**Hand-cranked meat grinder for the home kitchen**

**Who and why**
- Home cooks who mince meat, fish, vegetables and nuts in small batches, without a motor or a socket.
- Our buyers are leaving plastic kitchenware, so there is no plastic anywhere.

**What it must do**
- Mince 1 kg of meat a minute at no more than 80 turns a minute.
- Take a handful at a time: a mouth of at least 55 × 60 mm, and 30 mm cubes must drop through to the feed.
- Work with a steady 60 N at the handle and stay put on the table. Nothing may break at 200 N, when someone fights a jam.
- Leave room for a 60 mm high bowl, standing on the table, under the outlet.

**What it must fit**
- Tabletops 15 to 35 mm thick, of plank, laminate or stone. The table must not be scoured.
- A drawer 300 mm long and 100 mm deep, when taken apart.
- At most 2 kg.

**Use and care**
- Ten minutes, twice a week, for ten years.
- Wet, salty and acidic food; hand washing and towel drying. It comes apart for washing without tools.
- The turning handle clears the rest of the grinder by 10 mm. The hand stays 40 mm clear of the table.
- Food-contact surfaces meet EC 1935/2004.

**Business**
- 50,000 a year.
- Works cost of at most €9, for a shop price near €30.

**Our shop and suppliers**
- We are a kitchen-hardware maker with our own machining, presses and assembly. Regular suppliers offer plastic moulding, sheet work, die, sand and investment casting, forging, wood turning, heat treatment, plating and painting, in the usual metals.

**Design reasoning**

### What the numbers ask for

Positions are X from the barrel's rear face toward the outlet, and Y from the barrel's axis down toward the table.

- **Output.** 1 kg a minute at 80 rpm is 12.5 g, or about 12 cm³, a turn.
- **Torque.** I choose a crank radius of 184 mm. A steady 60 N gives 11 Nm; 200 N gives 36.8 Nm, which a jam can send right through to the cutter.
- **Rocking.** The axis stands 91.5 mm above the table. With the crank up, 200 N acts 275.5 mm above it: 55 Nm. At 60 N it is 16.5 Nm.

Rocking sizes the mounting, and the jam sizes the drive.

### Three choices that set the layout

| Question | Option | Verdict |
|---|---|---|
| How to cut | Knife behind a loose plate, held by a ring nut | Needs a large thread on the barrel and one more piece to make and wash |
| | **Toothed cutter outside a grid cast into the barrel** | Chosen: one loose cutting piece, and the feed's thrust closes the cut |
| How to hold | Suction foot, 100 mm across to suit the drawer | 0.08 MPa × 7,850 mm² × 50 mm = 31 Nm at best, and it leaks on planks |
| | **Screw clamp at the table's edge** | Chosen: holds on planks too and can be tightened further |
| What body | Die-cast aluminium | Light, but the grid's cutting edges are soft |
| | Cast stainless steel | Resists washing, but metal and machining strain €9 |
| | **Tinned grey iron, one casting** | Chosen: cheap, stiff and hard enough to cut against |

The cost aim also decides that hopper, barrel, grid, column and clamp arm are one piece. There are no joints to machine, bolt or clean.

### Letting the food's thrust close the cut

The screw pushes food forward, so the food pushes the screw back. A stud and wing nut carry that pull to the cutter, which is drawn onto the outlet face. That face is the thrust bearing: harder work gives a closer cut, and wear is taken up without adjustment.

The nut must not squeeze the standing grid. It clamps the cutter on two shoulders of the screw instead. The journal between collar and shoulders is 6.12 mm long and the grid 6 mm thick, so the screw turns freely.

The cutter is 49 mm across with 19 teeth. Two flats, 11 mm apart, drive it. At 36.8 Nm the screw's section there, taken as an 11 × 16.5 mm rectangle, sees 36,800 / (0.231 × 16.5 × 11²) = 80 MPa in torsion. The iron's tensile strength is 250 MPa. The M8 stud is in doubt: without friction, that torque over the 32 mm lead pulls 7,200 N, 197 MPa on its 36.6 mm², and the thread is a notch. The real pull must be worked out before release, or the stud thickened.

### Moving meat instead of spinning it

Spiral ribs in the barrel stop the food from turning with the screw. The left-handed flight then drives it forward when the crank turns clockwise, seen from the crank. The flight is 35 mm across in a 36 mm bore. Its lead falls from 36 to 32 mm, and a second flight rises near the outlet to pack the food. I estimate 23 cm³ a turn at the intake and 15 cm³ at the outlet, before slip.

### Holding on to the table

The jaw stands on a lip and a heel, each 46 mm wide, with the clamp screw between them. A square stop meets the table's edge and resists swivelling.

- 1.5 Nm on the wings gives about 1.5 / (0.2 × 0.008) = 940 N. It resists 940 × 0.023 = 21.6 Nm, against 16.5 Nm in normal work.
- 55 Nm needs about 2,400 N; 4 Nm on the wings gives 2,500 N.

The clamp arm is a T with its flange toward the table, where the clamp force puts it in tension. At 2,500 N a plain T of its size sees about 60 MPa.

### A crank meant to come off but never rattle

Crank and screw are washed and packed apart, so their joint must open by hand. A parallel square would need play. I use a square tapered 1 in 10 on each flat, drawn tight by a thumb screw.

The arm has a shallow S bend, which takes it round the hopper. The grip turns on its own pin, so it doesn't rub the palm. The pin's full 8 mm shank enters the crank: 200 N × 35 mm over π × 8³/32 is 139 MPa. The steel yields at about 200 MPa even when soft.

### Materials and processes at 50,000 a year

| Piece | Material | Process | What it asks of the shape |
|---|---|---|---|
| Body | Grey iron | Sand cast with cores, bored, tinned; outlet faced and boss tapped last | Parting through hopper and column; draft; grooves that draw from the core box |
| Feed screw | Grey iron | Sand cast without cores, turned, milled, tinned, rear hole tapped last | Flights that cross the parting squarely |
| Cutter | 42CrMo4 steel | Investment cast, hardened, tinned, faces ground | Gaps open at the face; grinding stock |
| Wing nut | Ductile iron | Sand cast, tinned, faced, drilled, tapped | Parting through the wings |
| Crank | Ductile iron | Sand cast, drilled, pocket milled, tinned | Oval arm; round pocket corners |
| Thumb screw | S235 steel | Forged, turned, threaded, tinned | Flat, rounded head |
| Clamp screw | S235 steel | Forged, turned, threaded, drilled, phosphated and oiled; tip flared at assembly | Soft, hollow tip |
| Clamp pad | C45 steel | Blanked, dished, trimmed, hardened, tinned | Even thickness, shallow dish |
| Grip pin | C10C steel | Cold headed, tinned, riveted | Head under twice the shank |
| Grip | Beech | Turned, bored, varnished with natural resin | Bore along the bar |

Sand casting suits the large iron pieces at the cost aim. Only the cutter, with its fine teeth, earns an investment casting. Female threads are tapped after tinning, because molten tin would stay in them. No finished part is bought from a catalogue; the castings, forgings and coatings come from suppliers.

### Order of assembly

1. Run the clamp screw up through its boss, fit the pad, and flare the tip over it.
2. Pass the pin through grip and crank, and rivet it.
3. Slide the feed screw in from the rear.
4. Fit the cutter, then the wing nut.
5. Fit the crank and draw it tight with the thumb screw.

For washing, only the wing nut and thumb screw are undone.

### Check against the brief

| Target | Verdict |
|---|---|
| 1 kg a minute at 80 rpm | To be tested: the outlet flights displace about 1.3 kg, less slip. If slip takes over a fifth, the screw must be larger |
| Mouth 55 × 60 mm | Met: 62 × 70 mm |
| 30 mm cubes drop through | Met: down to the top of the flight the throat is at least 43 × 44 mm, and such a cube is 42.4 mm across its corners. Only beside the screw does it narrow to 37 × 36 mm; with that width higher up, firm food would have to be cut to 25 mm |
| Steady at 60 N | Rocking: met by calculation, with 1.5 Nm on the clamp. Swivelling on a smooth, wet top, and whether 60 N is enough to mince: to be tested |
| Nothing breaks at 200 N | To be tested in a jam; by calculation the screw's flats, the grip pin and the clamp arm hold; the stud isn't shown to |
| 60 mm bowl | Met: 67 mm under the cutter, 65 mm under the barrel's bead |
| Tabletops 15 to 35 mm | Met: 13 to 36 mm |
| No scouring | Met underneath: the pad stops turning on contact, as its rim grips at 11.5 mm radius and the screw rubs within 3.5 mm. Marks from the iron jaw on top, and denting of soft wood, to be tested; if they show, jaw and pad need a cork facing |
| Drawer 300 × 100 mm | Met: the body with its clamp wide open is 247 mm long and 81 mm deep, the crank with its grip about 211 × 90 mm |
| 2 kg | Met: 1.7 kg |
| Washing without tools | Two hand fasteners, no tools. Whether the crank always comes off its taper by hand: to be tested. A slope of 0.1 is below the usual friction of about 0.15, so it can stick; if it does, it needs a steeper taper or a way to push it off |
| 10 mm clearance | Met: about 14 mm at the hopper |
| Hand 40 mm clear of the table | Met: the grip starts 54 mm from its edge |
| No plastic | Met: all is metal and beech, and the grip's varnish is a natural-resin one |
| EC 1935/2004; ten years' use | To be tested: what tin and iron pass into salty and acidic food, and wear over 830,000 turns |
| €9 | Not costed, and suppliers' quotes must settle it; the one-piece body, sand castings and tin serve it |

Above about 78 N a clamp set at 1.5 Nm lets the grinder rock, and holding at 200 N takes 4 Nm, a hard twist. The brief asks it to stay put at 60 N and, at 200 N, only not to break, so I read rocking in a jam as allowed. Whether you agree is open; if not, the jaw must be wider.

Trade-offs I accept:

- Run empty, the cutter can float 0.12 mm off the grid. Only food closes the gap.
- The rear disc seals by its close fit alone, so a little juice may weep.
- Tin takes the flight's 0.5 mm clearance slightly below 0.5 mm.

One miss stays open: the faces machined after tinning and the tapped threads are bare and the clamp screw only oiled, so they need drying and a wipe of fat. The brief asks for towel drying only: is the fat acceptable to you? If not, these pieces must be stainless steel, which strains €9.

design.py (build123d, millimetres) builds the pieces and their assembly, and ends with product, the parts list, where each made piece names the folder of its shop programs. Its other words: bodies: what moves as one, the first standing still; joins: how the copies of a body hold; joints: a tree, each at 0 in the pose drawn; after: joints that move first; holds_by: the pair that keeps a setting, or hand, or load; stops: copies that meet at the end of a range; order: each copy with the way it comes from, and how far; show: about six seconds of the product at work; stands: false if it is held, hung or bolted down; mounted: what a wall, door or bench holds; comes_out: pulls right out; yearly: how many are made in a year; spec: the ratings, loads, sizes and flows of such a product.

FILE: design.py
"""X runs along the barrel toward the cutter, Y along the column toward the clamp. Sand castings and forgings part on XY."""

from functools import cache
from math import cos, exp, pi, radians, sin, tan

from build123d import *


LEAN = tan(radians(2))  # draft
BLEND_R, EDGE_R, CHAMFER = 3, 2, 0.8
M8, M8_PITCH, RUN_OUT = 8, 1.25, 2
M6, M6_PITCH = 6, 1
PLAY, LEAD_IN = 0.3, 0.5  # on each bearing's diameter before tinning, and the chamfer at its mouth
CUTTER_GAP, COLLAR_GAP = 0.05, 0.07  # before and behind the outlet grid, with the wing nut tight

# Barrel and hopper
BARREL_D, BARREL_L = 50, 72
BEAD_X, BEAD_R, BEAD_RISE = 64.5, 2, 1.2
PANEL_X, PANEL_L, PANEL_W, PANEL_TIP, PANEL_LINE, PANEL_RISE = 30.5, 47, 16, 3.5, 1.5, 0.8
HOPPER_X, RIM_R = 28, 2.5
HOPPER_WALL = 4.5
# y, half length and half width, the last
# Lets 30 mm cubes down to the top of the flight, and narrows to the bore beside the screw
HOPPER = [(0, 23, 22.5), (-11, 23.4, 22.9), (-17, 26.5, 27), (-28, 26, 27.5), (-41, 30, 32), (-53, 36, 40)]
BORE_D, JOURNAL_D, GRID_X = 36, 18, 66
CORED_D, RING_D, RIB_END_X, GROOVE_X = 33, 42, (55, 61), (7, 64.5)
GROOVES, GROOVE_OVAL, GROOVE_W, GROOVE_PITCH, GROOVE_BEND_R = 7, (20.2, 20.5), 11, 15, 5
SPOKES, SPOKE_W, SPOKE_BEVEL, WINDOW_R, WINDOW_CORNER = 6, 3.6, 5, (11.5, 20.5), 2.5

# Column and clamp frame, their widths along Z
BACK_X, FRONT_X, RIB_HALF, RIB_NOSE, FLANGE_HALF, FLANGE_T, FLANGE_EDGE = 1.5, 21.5, 4.5, 3.5, 12, 6, 2.4
JAW_Y, JAW_X, JAW_HALF, LIP_W, LIP_RISE = 91, 52, 26, 3, 0.5
HEEL_W, STOP_X, STOP_H, STOP_R = 5, 22.5, 12, 0.5
CLAMP_X, BOSS_D, BOSS_Y = 36.5, 17, (133, 148.5)
# y, front, half width and thickness of the flange, lean for draft
FOOT = [(56, FRONT_X, FLANGE_HALF, FLANGE_T, 0), (64, FRONT_X, FLANGE_HALF, FLANGE_T, 0), (73, 22.5, 13, 7.5, LEAN),
        (79, 28, 17, 15, LEAN), (83, 43, 23, 32, LEAN), (86, JAW_X, JAW_HALF, 42, LEAN / 2), (JAW_Y, JAW_X, JAW_HALF, 42, -LEAN)]
# back x and y, front x and y, half thickness of the rib, half width and thickness of the flange, lean
CLAMP_ARM = [(BACK_X, JAW_Y, 26.5, JAW_Y, RIB_HALF, 24, 13.5, -LEAN), (BACK_X, 95, 25, 95, RIB_HALF, 21, 9.5, -LEAN),
             (BACK_X, 98, 22, 98, RIB_HALF, 12, 6.5, -LEAN),
             (BACK_X, 108, FRONT_X, 108, RIB_HALF, 11, FLANGE_T, 0), (BACK_X, 122, FRONT_X, 119, RIB_HALF, 11, FLANGE_T, 0),
             (BACK_X, 139, 22, 127.5, RIB_HALF, 11, FLANGE_T, 0), (9.5, 148, 25.5, 132, 5.5, 10.5, FLANGE_T, 0),
             (24, 148, 31, 133.5, 7.5, 8.2, FLANGE_T, 0), (CLAMP_X, 148.2, CLAMP_X, 133.5, 8, 8.2, FLANGE_T, 0)]

# Feed screw
SHANK_D, SHANK_X, STUD_X = 17, -15, 105
FLIGHT_D, CAST_FLIGHT_D, ROOT_D, FLIGHT_X = 35, 38, 15, (7, GRID_X)
LEADS, SECOND_FLIGHT_X, FLANK_ANGLE = (36, 32), 45, 46
COLLAR_D, FLARE_L = 23, 7
FLATS, PILOT_X = 11, 81
SQUARE, TAPER = 15, 1 / 10  # across the flats where the shank enters the hub, and the slope of each flat
SQUARE_L, TAP_DEPTH, DRILL_DEPTH = 11.5, 12, 14.5

# Cutter and wing nut
CUTTER_D, CUTTER_T, CROWN_T, CUTTER_HUB_D, TEETH = 49, 13, 9, 33, 19
GAPS = [(11.5, 1.8, 5), (25.5, 5.8, 7)]  # radius, width and depth at both ends of a tooth gap
SOCKET_L, SOCKET_R, KEY_PLAY, STUD_HOLE_D = 10, 0.6, 0.25, 8.6
NUT_D, NUT_H, WING_SPAN, WING_R, WING_T, WING_X = (15.5, 13.5), 12, 32, 6, 4.2, 9

# Crank, thumb screw and grip
CRANK_R, HUB_D, HUB_L, EYE_D, EYE_X, EYE_EDGE = 184, 28, 16, 17.5, (-31.5, -19.5), 1
SEAM_HALF, SEAM_RISE = 1.5, 0.4
POCKET_L, POCKET_R, FLOOR_R, THUMB_HOLE_D = 13, 3, 1, 6.6
# y, x, half thickness and half width, the last
ARM = [(0, -23, 6.5, 13.5), (14, -25, 5.6, 11.5), (28, -28, 5.5, 9.5), (54, -28.5, 5.5, 9), (82, -25.5, 5, 8),
       (110, -21.5, 4.5, 7.5), (142, -20.5, 4, 6.5), (168, -22.5, 3.3, 6), (CRANK_R, -25, 4, 8)]
THUMB_COLLAR_D, THUMB_NECK_D, THUMB_L, THUMB_HEAD = 15, 7, 19, (12, 19, 4)  # head: length, span, thickness
THUMB_SHANK_L = 14
GRIP_L, GRIP_END_PLAY = 69, 1
GRIP_BEAD = [(0, 7), (4.5, 9.8), (6.5, 10.8), (8.5, 9.8), (12, 8.4)]  # from the crank eye: length, radius
GRIP_BULB = [(19, 8.3), (33, 11), (54, 12.7), (GRIP_L, 6)]
PIN_HEAD_D, PIN_HEAD_H, RIVET_D, SINK_D = 12, 3, 10, 11
PIN_D, PIN_SEAT_L, PIN_TAIL_D, GRIP_PLAY = 8, 6, 6, 0.5

# Clamp screw and pad
CLAMP_L, NECK_D, CLAMP_HUB_D, CLAMP_WING = 42, 10, 11, (14, 42, 4.5)  # wing: length, span, thickness
PAD_D, PAD_FLAT_D, PAD_DISH, PAD_BEND_R = 23, 12, 2.5, 8
PAD_T, PAD_PLAY, TIP_CHAMFER = 2, 0.5, 0.5
SPIGOT_D, HOLLOW_D, PEEN_D, PEEN_T = 4, 2.5, 6.2, 0.5

PAD_Y, CLAMP_TURN, THUMB_TURN = 122.5, 55, 60

RIM_Y, RIM_A, RIM_B = HOPPER[-1][0], *(half - HOPPER_WALL / 2 for half in HOPPER[-1][1:])
AXIS_Z = RIM_B + RIM_R
LIP_X, LIP_Y, SEAT_HALF = JAW_X - LIP_W, JAW_Y + LIP_RISE, JAW_HALF - LIP_W
SEATS = [(LIP_X, LIP_W), (STOP_X + HEEL_W / 2, HEEL_W)]  # lip and heel: x, width
CUTTER_X, COLLAR_X = BARREL_L + CUTTER_GAP, GRID_X - COLLAR_GAP
HUB_X, SQUARE_X = SHANK_X - HUB_L, SHANK_X - SQUARE_L
DISC_R, JOURNAL_R = (BORE_D - PLAY) / 2, (JOURNAL_D - PLAY) / 2
EYE_L, PIN_L = EYE_X[1] - EYE_X[0], GRIP_L + GRIP_END_PLAY
DRILL_POINT, HOLLOW_POINT = (d / 2 * tan(radians(20)) for d in (M6 - M6_PITCH, HOLLOW_D))

# Turned outlines: x, radius
SHANK = [(SQUARE_X, SHANK_D / 2 - TAPER * SQUARE_L), (SHANK_X, SHANK_D / 2), (0, SHANK_D / 2)]
DISC = [(0, DISC_R), (FLIGHT_X[0] - 1, DISC_R), (FLIGHT_X[0], FLIGHT_D / 2)]
DISC_FACE = [(FLIGHT_X[0] + 0.5, ROOT_D / 2 + BLEND_R), (FLIGHT_X[0] + BLEND_R, ROOT_D / 2 - 0.5)]
FLARE = [(COLLAR_X - FLARE_L, ROOT_D / 2 - 0.5), (COLLAR_X, COLLAR_D / 2)]
NOSE = [(COLLAR_X, JOURNAL_R), (PILOT_X - CHAMFER, JOURNAL_R), (PILOT_X, JOURNAL_R - CHAMFER), (PILOT_X, M8 / 2),
        (STUD_X - CHAMFER, M8 / 2), (STUD_X, M8 / 2 - CHAMFER)]
THUMB_SHANK = [(0, M6 / 2), (THUMB_SHANK_L - CHAMFER, M6 / 2), (THUMB_SHANK_L, M6 / 2 - CHAMFER)]
CLAMP_SHANK = [(-CLAMP_L - (NECK_D - M8) / 2, NECK_D / 2), (-CLAMP_L, M8 / 2), (-TIP_CHAMFER, M8 / 2),
               (0, M8 / 2 - TIP_CHAMFER), (0, SPIGOT_D / 2)]
PIN_SHANK = [(-PIN_L - PIN_HEAD_H, 0), (-PIN_L - 0.9 * PIN_HEAD_H, PIN_HEAD_D / 4), (-PIN_L - 0.7 * PIN_HEAD_H, 0.4 * PIN_HEAD_D),
             (-PIN_L - 0.4 * PIN_HEAD_H, PIN_HEAD_D / 2), (-PIN_L, PIN_HEAD_D / 2), (-PIN_L, PIN_D / 2), (PIN_SEAT_L, PIN_D / 2)]


def at_x(x):
    return Plane.YZ.offset(x)


def at_y(y):
    return Plane.XZ.offset(-y)


def turned(*outline, corner=0):
    """A round about X from its outline (x, radius)."""
    with BuildPart() as part:
        with BuildSketch() as sketch:
            Polygon((outline[0][0], 0), *[p for p in outline if p[1]], (outline[-1][0], 0), align=None)
            if corner:
                fillet([v for v in sketch.vertices() if v.Y > 0], corner)
        revolve(axis=Axis.X)
    return part.part


def rod(d, start, end):
    return turned((start, d / 2), (end, d / 2))


def paddle(outline, thickness):
    """A flat wing with a rounded rim."""
    with BuildPart() as part:
        extrude(outline, thickness / 2, both=True)
        fillet(part.edges().filter_by(Plane.XY), 0.44 * thickness)
    return part.part


def smooth(rows):
    """Rounds off the corners between the rows of a loft."""
    for _ in range(2):
        rows = [rows[0], *([a + (b - a) * t for a, b in zip(*pair)] for pair in zip(rows, rows[1:]) for t in (0.25, 0.75)), rows[-1]]
    return [rows[0], *rows[3:-3:2], rows[-1]]


def tee(back_x, back_y, front_x, front_y, rib, half, thick, lean):
    """Half a T section of the column: a rib behind a crowned flange."""
    way = Vector(front_x - back_x, front_y - back_y)
    depth, flange, edge = way.length, way.length - thick, FLANGE_EDGE
    crown, swell = half / 12, max(0, half - FLANGE_HALF) / 8
    spans = [[(0, 0), (0, rib - edge), (1, rib), (RIB_NOSE, rib)],
             [(RIB_NOSE, rib), (flange, rib + swell), (flange, half), (flange + edge, half)],
             [(flange + edge, half), (depth - crown - edge, half)],
             [(depth - crown - edge, half), (depth - crown, half), (depth, half - edge), (depth, 0)],
             [(depth, 0), (0, 0)]]
    plane = Plane((back_x, back_y), x_dir=way, z_dir=way.cross(Vector(0, lean, 1)))
    return plane * Face(Wire([Edge.make_bezier(*span) for span in spans]))


def column():
    """Column, fixed jaw and clamp arm."""
    foot = [tee(BACK_X, y, x, y, RIB_HALF, *flange) for y, x, *flange in smooth(FOOT)]
    with BuildPart() as part:
        extrude(foot[0], FOOT[0][0], dir=(0, -1, 0))
        loft(foot)
        loft([tee(*row) for row in smooth(CLAMP_ARM)])
        mirror(about=Plane.XY)
    return part.part


def hopper(wall=0):
    with BuildPart() as part:
        for y, a, b in smooth(HOPPER):
            with BuildSketch(at_y(y)), Locations((HOPPER_X, 0)):
                Ellipse(a - wall, b - wall)
        loft()
    return part.part


def panel_frame():
    """The raised frame on the barrel's side, with three points at each end."""
    with BuildPart() as part:
        with BuildSketch():
            with Locations((PANEL_X, 0)):
                Rectangle(PANEL_L, PANEL_W)
                with GridLocations(PANEL_L - 2 * PANEL_LINE, PANEL_W / 2 - PANEL_LINE, 2, 3):
                    RegularPolygon(PANEL_TIP, 4)
            offset(amount=-PANEL_LINE, kind=Kind.INTERSECTION, mode=Mode.SUBTRACT)
        extrude(amount=BARREL_D)
        add(rod(BARREL_D + 2 * PANEL_RISE, 0, BARREL_L), mode=Mode.INTERSECT)
    return part.part


@cache
def body_outside():
    """The body before it is cored, its barrel longer at each end."""
    with BuildPart() as part:
        with BuildSketch(at_x(BARREL_L / 2).rotated((-90, 0, 0))):
            Circle(BARREL_D / 2)
        extrude(amount=BARREL_L / 2 + 2 * BLEND_R, both=True)
        for limb in column(), hopper():
            add(limb)
            fillet(part.edges(Select.NEW), BLEND_R)
        with Locations(at_x(BEAD_X)):
            Torus(BARREL_D / 2 + BEAD_RISE - BEAD_R, BEAD_R)
        add(panel_frame())
        # Rim bead
        with BuildLine(at_y(RIM_Y)) as rim:
            for start in 0, 180:
                EllipticalCenterArc((HOPPER_X, 0), RIM_A, RIM_B, start_angle=start, arc_size=180)
        with BuildSketch(), Locations(Location((HOPPER_X + RIM_A, RIM_Y), -90)):
            Circle(RIM_R)
        sweep(path=rim.wire())
        # Lip and heel, on which the jaw stands, and boss of the clamp screw
        with BuildSketch(at_y(LIP_Y)):
            for x, width in SEATS:
                with Locations((x, 0)):
                    RectangleRounded(width, 2 * SEAT_HALF, 1)
        extrude(amount=LIP_W - 1)
        with Locations(Location((CLAMP_X, 0), 90)):
            add(turned((BOSS_Y[0] - BOSS_D / 2 * LEAN, 0), (BOSS_Y[0], BOSS_D / 2), (BOSS_Y[1], BOSS_D / 2), corner=EDGE_R))
    return part.part


def groove():
    """Half a turn of a right-handed groove. It crosses the parting squarely, so that it draws from the core box"""
    slant, r, reach = 1.5 * GROOVE_PITCH, CORED_D / 2, BARREL_D / 2
    line = [(-slant, reach), (-slant, r), (slant, -r), (slant, -reach)]
    with BuildPart() as part:
        with BuildSketch() as plan:
            Polygon(*line, *[(x + GROOVE_W, y) for x, y in line[::-1]], align=None)
            fillet([v for v in plan.vertices() if abs(v.Y) < BORE_D / 2], GROOVE_BEND_R)
        extrude(amount=reach, taper=2)
        with BuildSketch(at_x(-BARREL_L)):
            Ellipse(*GROOVE_OVAL)
        extrude(amount=2 * BARREL_L, mode=Mode.INTERSECT)
        fillet([e for e in part.faces().sort_by(Axis.Z)[-1].edges() if e.center().Z > 1], EDGE_R)
    return part.part


@cache
def body_inside():
    """The cored room: a bore whose spiral ribs run out before the grid, the hopper's throat and the outlet."""
    start, end = GROOVE_X
    with BuildPart() as part:
        with Locations(Pos(HOPPER_X), Pos(HOPPER_X) * Rot(X=180)), GridLocations(GROOVE_PITCH, 0, GROOVES, 1):
            add(groove())
        add(rod(BARREL_D, start, end - 1), mode=Mode.INTERSECT)
        add(turned((start, CORED_D / 2), (RIB_END_X[0], CORED_D / 2), (RIB_END_X[1], RING_D / 2), (end, RING_D / 2)))
        add(hopper(HOPPER_WALL))
        # The windows narrow outward, which bevels the spokes to cutting edges
        with BuildSketch(at_x(end)) as windows:
            Circle(WINDOW_R[1])
            Circle(WINDOW_R[0], mode=Mode.SUBTRACT)
            with PolarLocations(BORE_D / 2, SPOKES):
                Rectangle(BORE_D, SPOKE_W, mode=Mode.SUBTRACT)
            fillet(windows.vertices(), WINDOW_CORNER)
        extrude(amount=BARREL_L - end + 2 * BLEND_R, taper=SPOKE_BEVEL)
    return part.part


def barrel_ends():
    """What lies beyond the barrel's two faces."""
    return [rod(BARREL_D + 3 * BLEND_R, x, x + 3 * BLEND_R) for x in (-3 * BLEND_R, BARREL_L)]


def make_body():
    with BuildPart() as part:
        add(body_outside())
        add(barrel_ends(), mode=Mode.SUBTRACT)
        add(body_inside(), mode=Mode.SUBTRACT)
        for d, start, end in (BORE_D, 0, GRID_X), (JOURNAL_D, GRID_X, BARREL_L):
            add(turned((start, d / 2 + LEAD_IN), (start + LEAD_IN, d / 2), (end, d / 2)), mode=Mode.SUBTRACT)
        # The fillet at the jaw's root is cut square, as a stop for the table's edge
        with BuildSketch(), Locations((STOP_X, LIP_Y)):
            RectangleRounded(JAW_X, STOP_H, STOP_R, align=Align.MIN)
        extrude(amount=JAW_HALF, both=True, mode=Mode.SUBTRACT)
        with Locations(Location((CLAMP_X, 0), 90)):
            add(rod(M8, BOSS_Y[0] - 1, BOSS_Y[1] + 1), mode=Mode.SUBTRACT)
    return part.part


def flight_point(x, angle):
    """On the left-handed flight as cast, at an angle from its crest. The lead shortens, and a second flight rises near the outlet."""
    lead = LEADS[0] + (LEADS[1] - LEADS[0]) * (x - FLIGHT_X[0]) / (FLIGHT_X[1] - FLIGHT_X[0])
    twist = radians(angle - 720 * (x - FLIGHT_X[0]) / (LEADS[0] + lead))
    # The flight crosses the parting squarely and is steeper in between, so that it draws from the sand
    x += lead / (4 * pi) * sin(2 * twist)
    first, second = (exp(-(a / FLANK_ANGLE) ** 2) for a in (min(angle, 360 - angle), angle - 180))
    rise = 1 / (1 + exp((SECOND_FLIGHT_X - x) / 3))
    r = ROOT_D / 2 + (CAST_FLIGHT_D - ROOT_D) / 2 * (first + second * rise)
    return x, r * cos(twist), r * sin(twist)


def flights():
    grid = [[flight_point(x, angle) for angle in range(0, 361, 10)] for x in range(-2, PILOT_X, 2)]
    rear, front = ([(x, y, z) for _, y, z in row] for x, row in ((-6, grid[0]), (PILOT_X + 3, grid[-1])))  # flat ends
    skin = Face.make_surface_from_array_of_points([rear, *grid, front], tol=0.02, min_deg=3)
    return Solid(Shell([skin, *(Face(Wire(edge)) for edge in skin.edges() if edge.is_closed)]))


def key_outline(play=0):
    """The pilot with its two driving flats; with play, the cutter's socket."""
    with BuildSketch() as sketch:
        Circle(JOURNAL_D / 2 + play)
        Rectangle(COLLAR_D, FLATS + play, mode=Mode.INTERSECT)
    return sketch.sketch


def taper_square(start, end, corner):
    """The square that drives the crank, between two places along the shank."""
    with BuildPart() as part:
        for x in start, end:
            with BuildSketch(at_x(x)):
                side = SQUARE + 2 * TAPER * (x - SHANK_X)
                RectangleRounded(side, side, corner)
        loft()
    return part.part


def make_feed_screw():
    with BuildPart() as shank:
        add(turned(*SHANK))
        add(taper_square(SQUARE_X, 0, POCKET_R), mode=Mode.INTERSECT)
    with BuildPart() as part:
        # The flights end flush with the collar, and wipe the back of the grid
        add(flights())
        add(rod(FLIGHT_D, SHANK_X, STUD_X), mode=Mode.INTERSECT)
        split(bisect_by=at_x(DISC[1][0]))
        split(bisect_by=at_x(COLLAR_X), keep=Keep.BOTTOM)
        add([shank.part, turned(*DISC, *DISC_FACE), turned(*FLARE, *NOSE)])
        # The wing nut clamps the cutter on the shoulders of the flats. The journal is longer than the grid is thick, so it turns freely
        with BuildSketch(at_x(CUTTER_X)):
            Circle(COLLAR_D / 2)
            add(key_outline(), mode=Mode.SUBTRACT)
        extrude(amount=PILOT_X - CUTTER_X, mode=Mode.SUBTRACT)
        # Tapped for the thumb screw
        core_r = (M6 - M6_PITCH) / 2
        with Locations((SQUARE_X, 0)):
            add(turned((0, M6 / 2), (TAP_DEPTH, M6 / 2), (TAP_DEPTH, core_r), (DRILL_DEPTH, core_r), (DRILL_DEPTH + DRILL_POINT, 0)), mode=Mode.SUBTRACT)
    return part.part


def cutter_crown(stock=0):
    hub_r, rim_r = CUTTER_HUB_D / 2, CUTTER_D / 2
    with BuildPart() as part:
        with BuildSketch():
            with BuildLine():
                back = Polyline((CROWN_T, hub_r + CHAMFER), (CROWN_T + CHAMFER, hub_r), (CUTTER_T - CHAMFER, hub_r),
                                (CUTTER_T + stock, hub_r - CHAMFER - stock), (CUTTER_T + stock, 0), (-stock, 0), (-stock, rim_r), (1, rim_r))
                TangentArc(back @ 1, back @ 0, tangent=(1, -LEAN))
            make_face()
        revolve(axis=Axis.X)
    return part.part


def make_cutter(stock=0):
    """A crown of teeth on a keyed hub. Its gaps widen outward, so that they clear themselves."""
    with BuildPart() as gap:
        for r, width, depth in GAPS:
            with BuildSketch(at_y(r)):
                with BuildLine():
                    flank = [(-1, width / 2), (0.6 * depth, width / 2), (1.2 * depth, width / 5)]
                    arch = Bezier(*flank, *[(x, -z) for x, z in flank[::-1]])
                    Line(arch @ 1, arch @ 0)
                make_face()
        loft()
    with BuildPart() as socket:
        with BuildSketch(at_x(-stock)):
            add(key_outline(KEY_PLAY))
        extrude(amount=SOCKET_L + stock)
        fillet(socket.edges().group_by(Axis.X)[-1] + socket.edges().filter_by(Axis.X), SOCKET_R)
    with BuildPart() as part:
        add(cutter_crown(stock))
        with Locations([Rot(X=360 * k / TEETH) for k in range(TEETH)]):
            add(gap.part, mode=Mode.SUBTRACT)
        add([socket.part, rod(STUD_HOLE_D, 0, CUTTER_T + stock)], mode=Mode.SUBTRACT)
    return part.part


def wing_nut_outside():
    with BuildSketch() as outline:
        with Locations((WING_X, WING_SPAN / 2 - WING_R)):
            Circle(WING_R)
        with Locations((NUT_H / 2 - 0.5, NUT_D[1] / 2 - 1.5)):
            Circle(NUT_H / 2 - 1)
        make_hull()
    wing = paddle(outline.sketch, WING_T)
    with BuildPart() as part:
        add(turned((0, NUT_D[0] / 2), (NUT_H, NUT_D[1] / 2), (NUT_H + NUT_D[1] / 2 * LEAN, 0), corner=CHAMFER), rotation=(90, 0, 0))
        with Locations(Rot(), Rot(X=180)):
            add(wing)
        fillet(part.edges(Select.NEW), EDGE_R)
    return part.part


def make_wing_nut():
    with BuildPart() as part:
        add(wing_nut_outside())
        add(rod(M8, 0, NUT_H + 1), mode=Mode.SUBTRACT)
    return part.part


def arm(rows):
    with BuildPart() as part:
        for y, x, a, b in smooth(rows):
            with BuildSketch(at_y(y)), Locations((x, 0)):
                Ellipse(a, b)
        loft()
    return part.part

def crank_outside():
    hub = turned((HUB_X, HUB_D / 2), (SHANK_X, HUB_D / 2), corner=EDGE_R)
    eye = turned((EYE_X[0], GRIP_BEAD[0][1]), (EYE_X[0] + EYE_L / 2, EYE_D / 2), (EYE_X[1], EYE_D / 2), corner=EYE_EDGE)
    with BuildPart() as part:
        add(arm(ARM))
        for boss in Rot(X=180) * hub, Pos(Y=CRANK_R) * eye:
            add(boss)
            fillet(part.edges(Select.NEW), BLEND_R)
        # Seam along both edges of the arm
        add(arm([(y, x, SEAM_HALF, b + SEAM_RISE) for y, x, a, b in ARM]))
    return part.part


def make_crank():
    # The thumb screw draws the taper tight; the shank ends short of the pocket's floor
    pocket = taper_square(SHANK_X - POCKET_L, SHANK_X, POCKET_R)
    with BuildPart() as part:
        add(crank_outside())
        add(pocket.fillet(FLOOR_R, pocket.edges().group_by(Axis.X)[0]), mode=Mode.SUBTRACT)
        add(rod(THUMB_HOLE_D, HUB_X, SHANK_X), mode=Mode.SUBTRACT)
        with Locations(at_x(EYE_X[1])), Locations((CRANK_R, 0)):
            CounterSinkHole(PIN_TAIL_D / 2, SINK_D / 2, EYE_L, 90)
        with Locations((EYE_X[0], CRANK_R)):
            add(rod(PIN_D, 0, PIN_SEAT_L), mode=Mode.SUBTRACT)
    return part.part


def thumb_head():
    length, span, thick = THUMB_HEAD
    middle, collar_r = length / 2 - THUMB_L, THUMB_COLLAR_D / 2
    with BuildSketch() as outline, Locations((middle, 0)):
        SlotOverall(span, length, rotation=90)
    with BuildPart() as part:
        add(paddle(outline.sketch, thick))
        add(turned((middle, 1), (length - THUMB_L - 1, THUMB_NECK_D / 2), (-2, collar_r - 1), (-1, collar_r), (0, collar_r)))
        fillet(part.edges(Select.NEW), 1.5)
    return part.part


def make_thumb_screw():
    with BuildPart() as part:
        add(thumb_head())
        add(turned(*THUMB_SHANK))
    return part.part


def grip_outline():
    with BuildLine() as line:
        Line(*GRIP_BEAD[:2])
        ThreePointArc(*GRIP_BEAD[1:4])
        Line(*GRIP_BEAD[3:])
        arc = ThreePointArc(GRIP_BEAD[-1], *GRIP_BULB[:2])
        for point in GRIP_BULB[2:]:
            arc = TangentArc(arc @ 1, point, tangent=arc % 1)
    return line.wire()


def make_grip():
    bore_r = (PIN_D + GRIP_PLAY) / 2
    with BuildPart() as part:
        with BuildSketch():
            with BuildLine():
                add(grip_outline())
                Polyline(GRIP_BEAD[0], (0, bore_r), (GRIP_L, bore_r), GRIP_BULB[-1])
            make_face()
        revolve(axis=Axis.X)
    return part.part


def make_grip_pin():
    """As riveted into the crank's eye. Its full shank enters the eye and bears the bending; its shoulder sets the grip's end play."""
    tail_r = PIN_TAIL_D / 2
    seat, brim = (EYE_L - (SINK_D - d) / 2 for d in (PIN_TAIL_D, RIVET_D))
    return turned(*PIN_SHANK, (PIN_SEAT_L, tail_r), (seat, tail_r), (brim, RIVET_D / 2), (EYE_L - 0.2, tail_r), (EYE_L, 0))


def clamp_head():
    length, span, thick = CLAMP_WING
    start, end = -CLAMP_L - 0.5, -CLAMP_L - length - 2
    with BuildSketch() as outline, Locations(((start + end - 0.5) / 2, 0)):
        SlotOverall(span, length, rotation=90)
    with BuildPart() as part:
        add(turned((end - 0.4, 0), (end, CLAMP_HUB_D / 2), (start, CLAMP_HUB_D / 2), corner=2.5))
        add(paddle(outline.sketch, thick))
        fillet(part.edges(Select.NEW), EDGE_R)
    return part.part


def make_clamp_screw(spigot=0):
    """Its hollow tip flared over the pad, or before that a spigot of this length. Within the pad the spigot is solid, and doesn't swell."""
    r, hollow_r, neck = SPIGOT_D / 2, HOLLOW_D / 2, PAD_T + PAD_PLAY / 2
    brim = neck + PEEN_D / 2 - r
    flare = [(neck, r), (brim, PEEN_D / 2), (brim + PEEN_T, PEEN_D / 2 - PEEN_T), (neck + PEEN_T / 2, hollow_r)]
    tip = [(spigot, r), (spigot, hollow_r)] if spigot else flare
    with BuildPart() as part:
        with BuildSketch():
            Polygon((-CLAMP_L - BLEND_R, 0), (-CLAMP_L - BLEND_R, NECK_D / 2), *CLAMP_SHANK, *tip,
                    (PAD_T, hollow_r), (PAD_T - HOLLOW_POINT, 0), align=None)
        revolve(axis=Axis.X)
        add(clamp_head())
    return part.part


def pad_face(x, reach=PAD_D / 2):
    """The dish's back (x = 0) or hollow side (x = thickness), out to a radius."""
    slope = PAD_DISH / (PAD_D / 2 - PAD_FLAT_D / 2)
    knee = PAD_FLAT_D / 2 - x * slope / 2
    return [(x, knee), (x + (reach - knee) * slope, reach)]


def make_clamp_pad():
    hole_r = (SPIGOT_D + PAD_PLAY) / 2
    with BuildPart() as part:
        with BuildSketch() as section:
            Polygon((0, hole_r), *pad_face(0), *pad_face(PAD_T)[::-1], (PAD_T, hole_r), align=None)
            fillet([v for v in section.vertices() if SPIGOT_D < v.Y < PAD_D / 3], PAD_BEND_R)
        revolve(axis=Axis.X)
    return part.part


if __name__ == "__main__":
    axis = Pos(Z=AXIS_Z)
    clamp = axis * Pos(CLAMP_X, PAD_Y) * Rot(Z=-90) * Rot(X=CLAMP_TURN)
    eye = axis * Pos(EYE_X[0], CRANK_R)
    assembly = Compound(children=[
        axis * make_body(),  # Body-1
        axis * make_feed_screw(),  # Feed screw-1
        axis * Pos(CUTTER_X) * make_cutter(),  # Cutter-1
        axis * Pos(CUTTER_X + CUTTER_T) * make_wing_nut(),  # Wing nut-1
        axis * make_crank(),  # Crank-1
        axis * Pos(HUB_X) * Rot(X=THUMB_TURN) * make_thumb_screw(),  # Thumb screw-1
        eye * make_grip_pin(),  # Grip pin-1
        eye * Pos(-GRIP_END_PLAY / 2) * Rot(Z=180) * make_grip(),  # Grip-1
        clamp * make_clamp_screw(),  # Clamp screw-1
        clamp * make_clamp_pad(),  # Clamp pad-1
    ])


def thread(male, d, pitch, start, end):
    return {"male": male, "d": d, "pitch": pitch, "from": start, "to": end}


def piece(name, material, finish="tin", **more):
    return {name: {"folder": name.lower().replace(" ", "_"), "material": material, "finish": finish, **more}}


# The clamp takes tabletops from 13 to 36 mm. It opens until the pad meets the boss
CLAMP_OPEN = 360 / M8_PITCH * (PAD_Y - BOSS_Y[0] + 0.2)
CLAMP_SHUT = 360 / M8_PITCH * (PAD_Y - BOSS_Y[1] + CLAMP_L - RUN_OUT)
NUT_OFF = 360 / M8_PITCH * (STUD_X - CUTTER_X - CUTTER_T)
THUMB_OFF = 360 / M6_PITCH * THUMB_SHANK_L

product = {
    "name": "Hand-crank meat grinder",
    "yearly": 50000,
    "pieces": {
        # Grey iron is GJL-250 and ductile iron GJS-500-7
        **piece("Body", "cast iron", threads=[thread(False, M8, M8_PITCH, [CLAMP_X, BOSS_Y[0], 0], [CLAMP_X, BOSS_Y[1], 0])]),
        **piece("Feed screw", "cast iron", threads=[thread(True, M8, M8_PITCH, [PILOT_X + RUN_OUT, 0, 0], [STUD_X, 0, 0]),
                                                       thread(False, M6, M6_PITCH, [SQUARE_X, 0, 0], [SQUARE_X + TAP_DEPTH, 0, 0])]),
        **piece("Cutter", "alloy steel 42CrMo4"),
        **piece("Wing nut", "ductile iron", threads=[thread(False, M8, M8_PITCH, [0, 0, 0], [NUT_H, 0, 0])]),
        **piece("Crank", "ductile iron"),
        **piece("Thumb screw", "mild steel S235", threads=[thread(True, M6, M6_PITCH, [RUN_OUT, 0, 0], [THUMB_SHANK_L, 0, 0])]),
        **piece("Grip pin", "cold-heading steel C10C", set=True),
        **piece("Grip", "beech", "#cf9452 varnished beech"),
        **piece("Clamp screw", "mild steel S235", "#7d7a73 steel", set=True,
                threads=[thread(True, M8, M8_PITCH, [RUN_OUT - CLAMP_L, 0, 0], [0, 0, 0])]),
        **piece("Clamp pad", "steel C45"),
    },
    "bodies": {
        "frame": ["Body-1"],
        "rotor": ["Feed screw-1"],
        "handle": ["Crank-1", "Grip pin-1"],
        "thumb": ["Thumb screw-1"],
        "cutter": ["Cutter-1"],
        "nut": ["Wing nut-1"],
        "grip": ["Grip-1"],
        "clamp": ["Clamp screw-1"],
        "pad": ["Clamp pad-1"],
    },
    "joins": [["Grip pin-1", "Crank-1", "stake"]],
    "joints": [
        {"name": "crank", "type": "hinge", "on": "frame", "moves": "rotor", "at": [0, 0, AXIS_Z], "axis": [1, 0, 0], "holds_by": "hand"},
        # The wing nut is tight against cutter and feed screw. The food's thrust on the screw draws the cutter onto the outlet
        {"name": "nut", "type": "screw", "on": "rotor", "moves": "nut", "at": [CUTTER_X + CUTTER_T, 0, AXIS_Z], "axis": [1, 0, 0],
         "pitch": M8_PITCH, "range": [0, NUT_OFF], "comes_out": True},
        {"name": "cutter", "type": "slide", "on": "rotor", "moves": "cutter", "at": [CUTTER_X, 0, AXIS_Z], "axis": [1, 0, 0],
         "range": [0, STUD_X - CUTTER_X], "comes_out": True, "after": {"nut": NUT_OFF}},
        {"name": "thumb", "type": "screw", "on": "rotor", "moves": "thumb", "at": [HUB_X, 0, AXIS_Z], "axis": [-1, 0, 0],
         "pitch": M6_PITCH, "range": [0, THUMB_OFF], "comes_out": True},
        {"name": "handle", "type": "slide", "on": "rotor", "moves": "handle", "at": [SHANK_X, 0, AXIS_Z], "axis": [-1, 0, 0],
         "range": [0, SQUARE_L + 1], "comes_out": True, "after": {"thumb": THUMB_OFF}},
        {"name": "grip", "type": "hinge", "on": "handle", "moves": "grip", "at": [EYE_X[0], CRANK_R, AXIS_Z], "axis": [1, 0, 0]},
        {"name": "clamp", "type": "screw", "on": "frame", "moves": "clamp", "at": [CLAMP_X, PAD_Y, AXIS_Z], "axis": [0, -1, 0],
         "pitch": M8_PITCH, "range": [CLAMP_OPEN, CLAMP_SHUT]},
        {"name": "pad", "type": "hinge", "on": "clamp", "moves": "pad", "at": [CLAMP_X, PAD_Y, AXIS_Z], "axis": [0, -1, 0]},
    ],
    "stops": [{"joint": "clamp", "at": CLAMP_OPEN, "between": ["Clamp pad-1", "Body-1"]},
              {"joint": "nut", "at": 0, "between": ["Wing nut-1", "Cutter-1"]},
              {"joint": "cutter", "at": 0, "between": ["Cutter-1", "Feed screw-1"]},
              {"joint": "thumb", "at": 0, "between": ["Thumb screw-1", "Crank-1"]},
              {"joint": "handle", "at": 0, "between": ["Crank-1", "Feed screw-1"]}],
    "order": [
        {"put": ["Body-1"]},
        {"put": ["Clamp screw-1"], "from": [0, 1, 0], "travel": 35},
        {"put": ["Clamp pad-1"], "from": [0, -1, 0], "travel": 8},
        {"put": ["Feed screw-1"], "from": [-1, 0, 0], "travel": 110},
        {"put": ["Cutter-1"], "from": [1, 0, 0], "travel": 40},
        {"put": ["Wing nut-1"], "from": [1, 0, 0], "travel": 25},
        {"group": "handle", "steps": [
            {"put": ["Grip pin-1"]},
            {"put": ["Grip-1"], "from": [1, 0, 0], "travel": 90},
            {"put": ["Crank-1"], "from": [1, 0, 0], "travel": 20}]},
        {"put": ["@handle"], "from": [-1, 0, 0], "travel": 20},
        {"put": ["Thumb screw-1"], "from": [-1, 0, 0], "travel": 20},
    ],
    "show": [{"move": {"clamp": 1440, "pad": -1440}, "seconds": 2}, {"move": {"crank": 1440, "grip": -1440}, "seconds": 4, "steady": True}],
    "stands": False,
    "mounted": ["Body-1"],
    "spec": {
        "grams": 1700,
        # A hand's full force on the grip, and the force on the pad that keeps the jaw from rocking under it
        "loads": [{"joint": "crank", "newtons": 200}, {"on": "Clamp pad-1", "newtons": 2500, "way": [0, 1, 0]}],
        "flows": [{"of": "minced meat", "in": [HOPPER_X, RIM_Y + 5, AXIS_Z], "out": [CUTTER_X + 2, CUTTER_D / 2 - 2, AXIS_Z], "bore": 3}],
    },
}
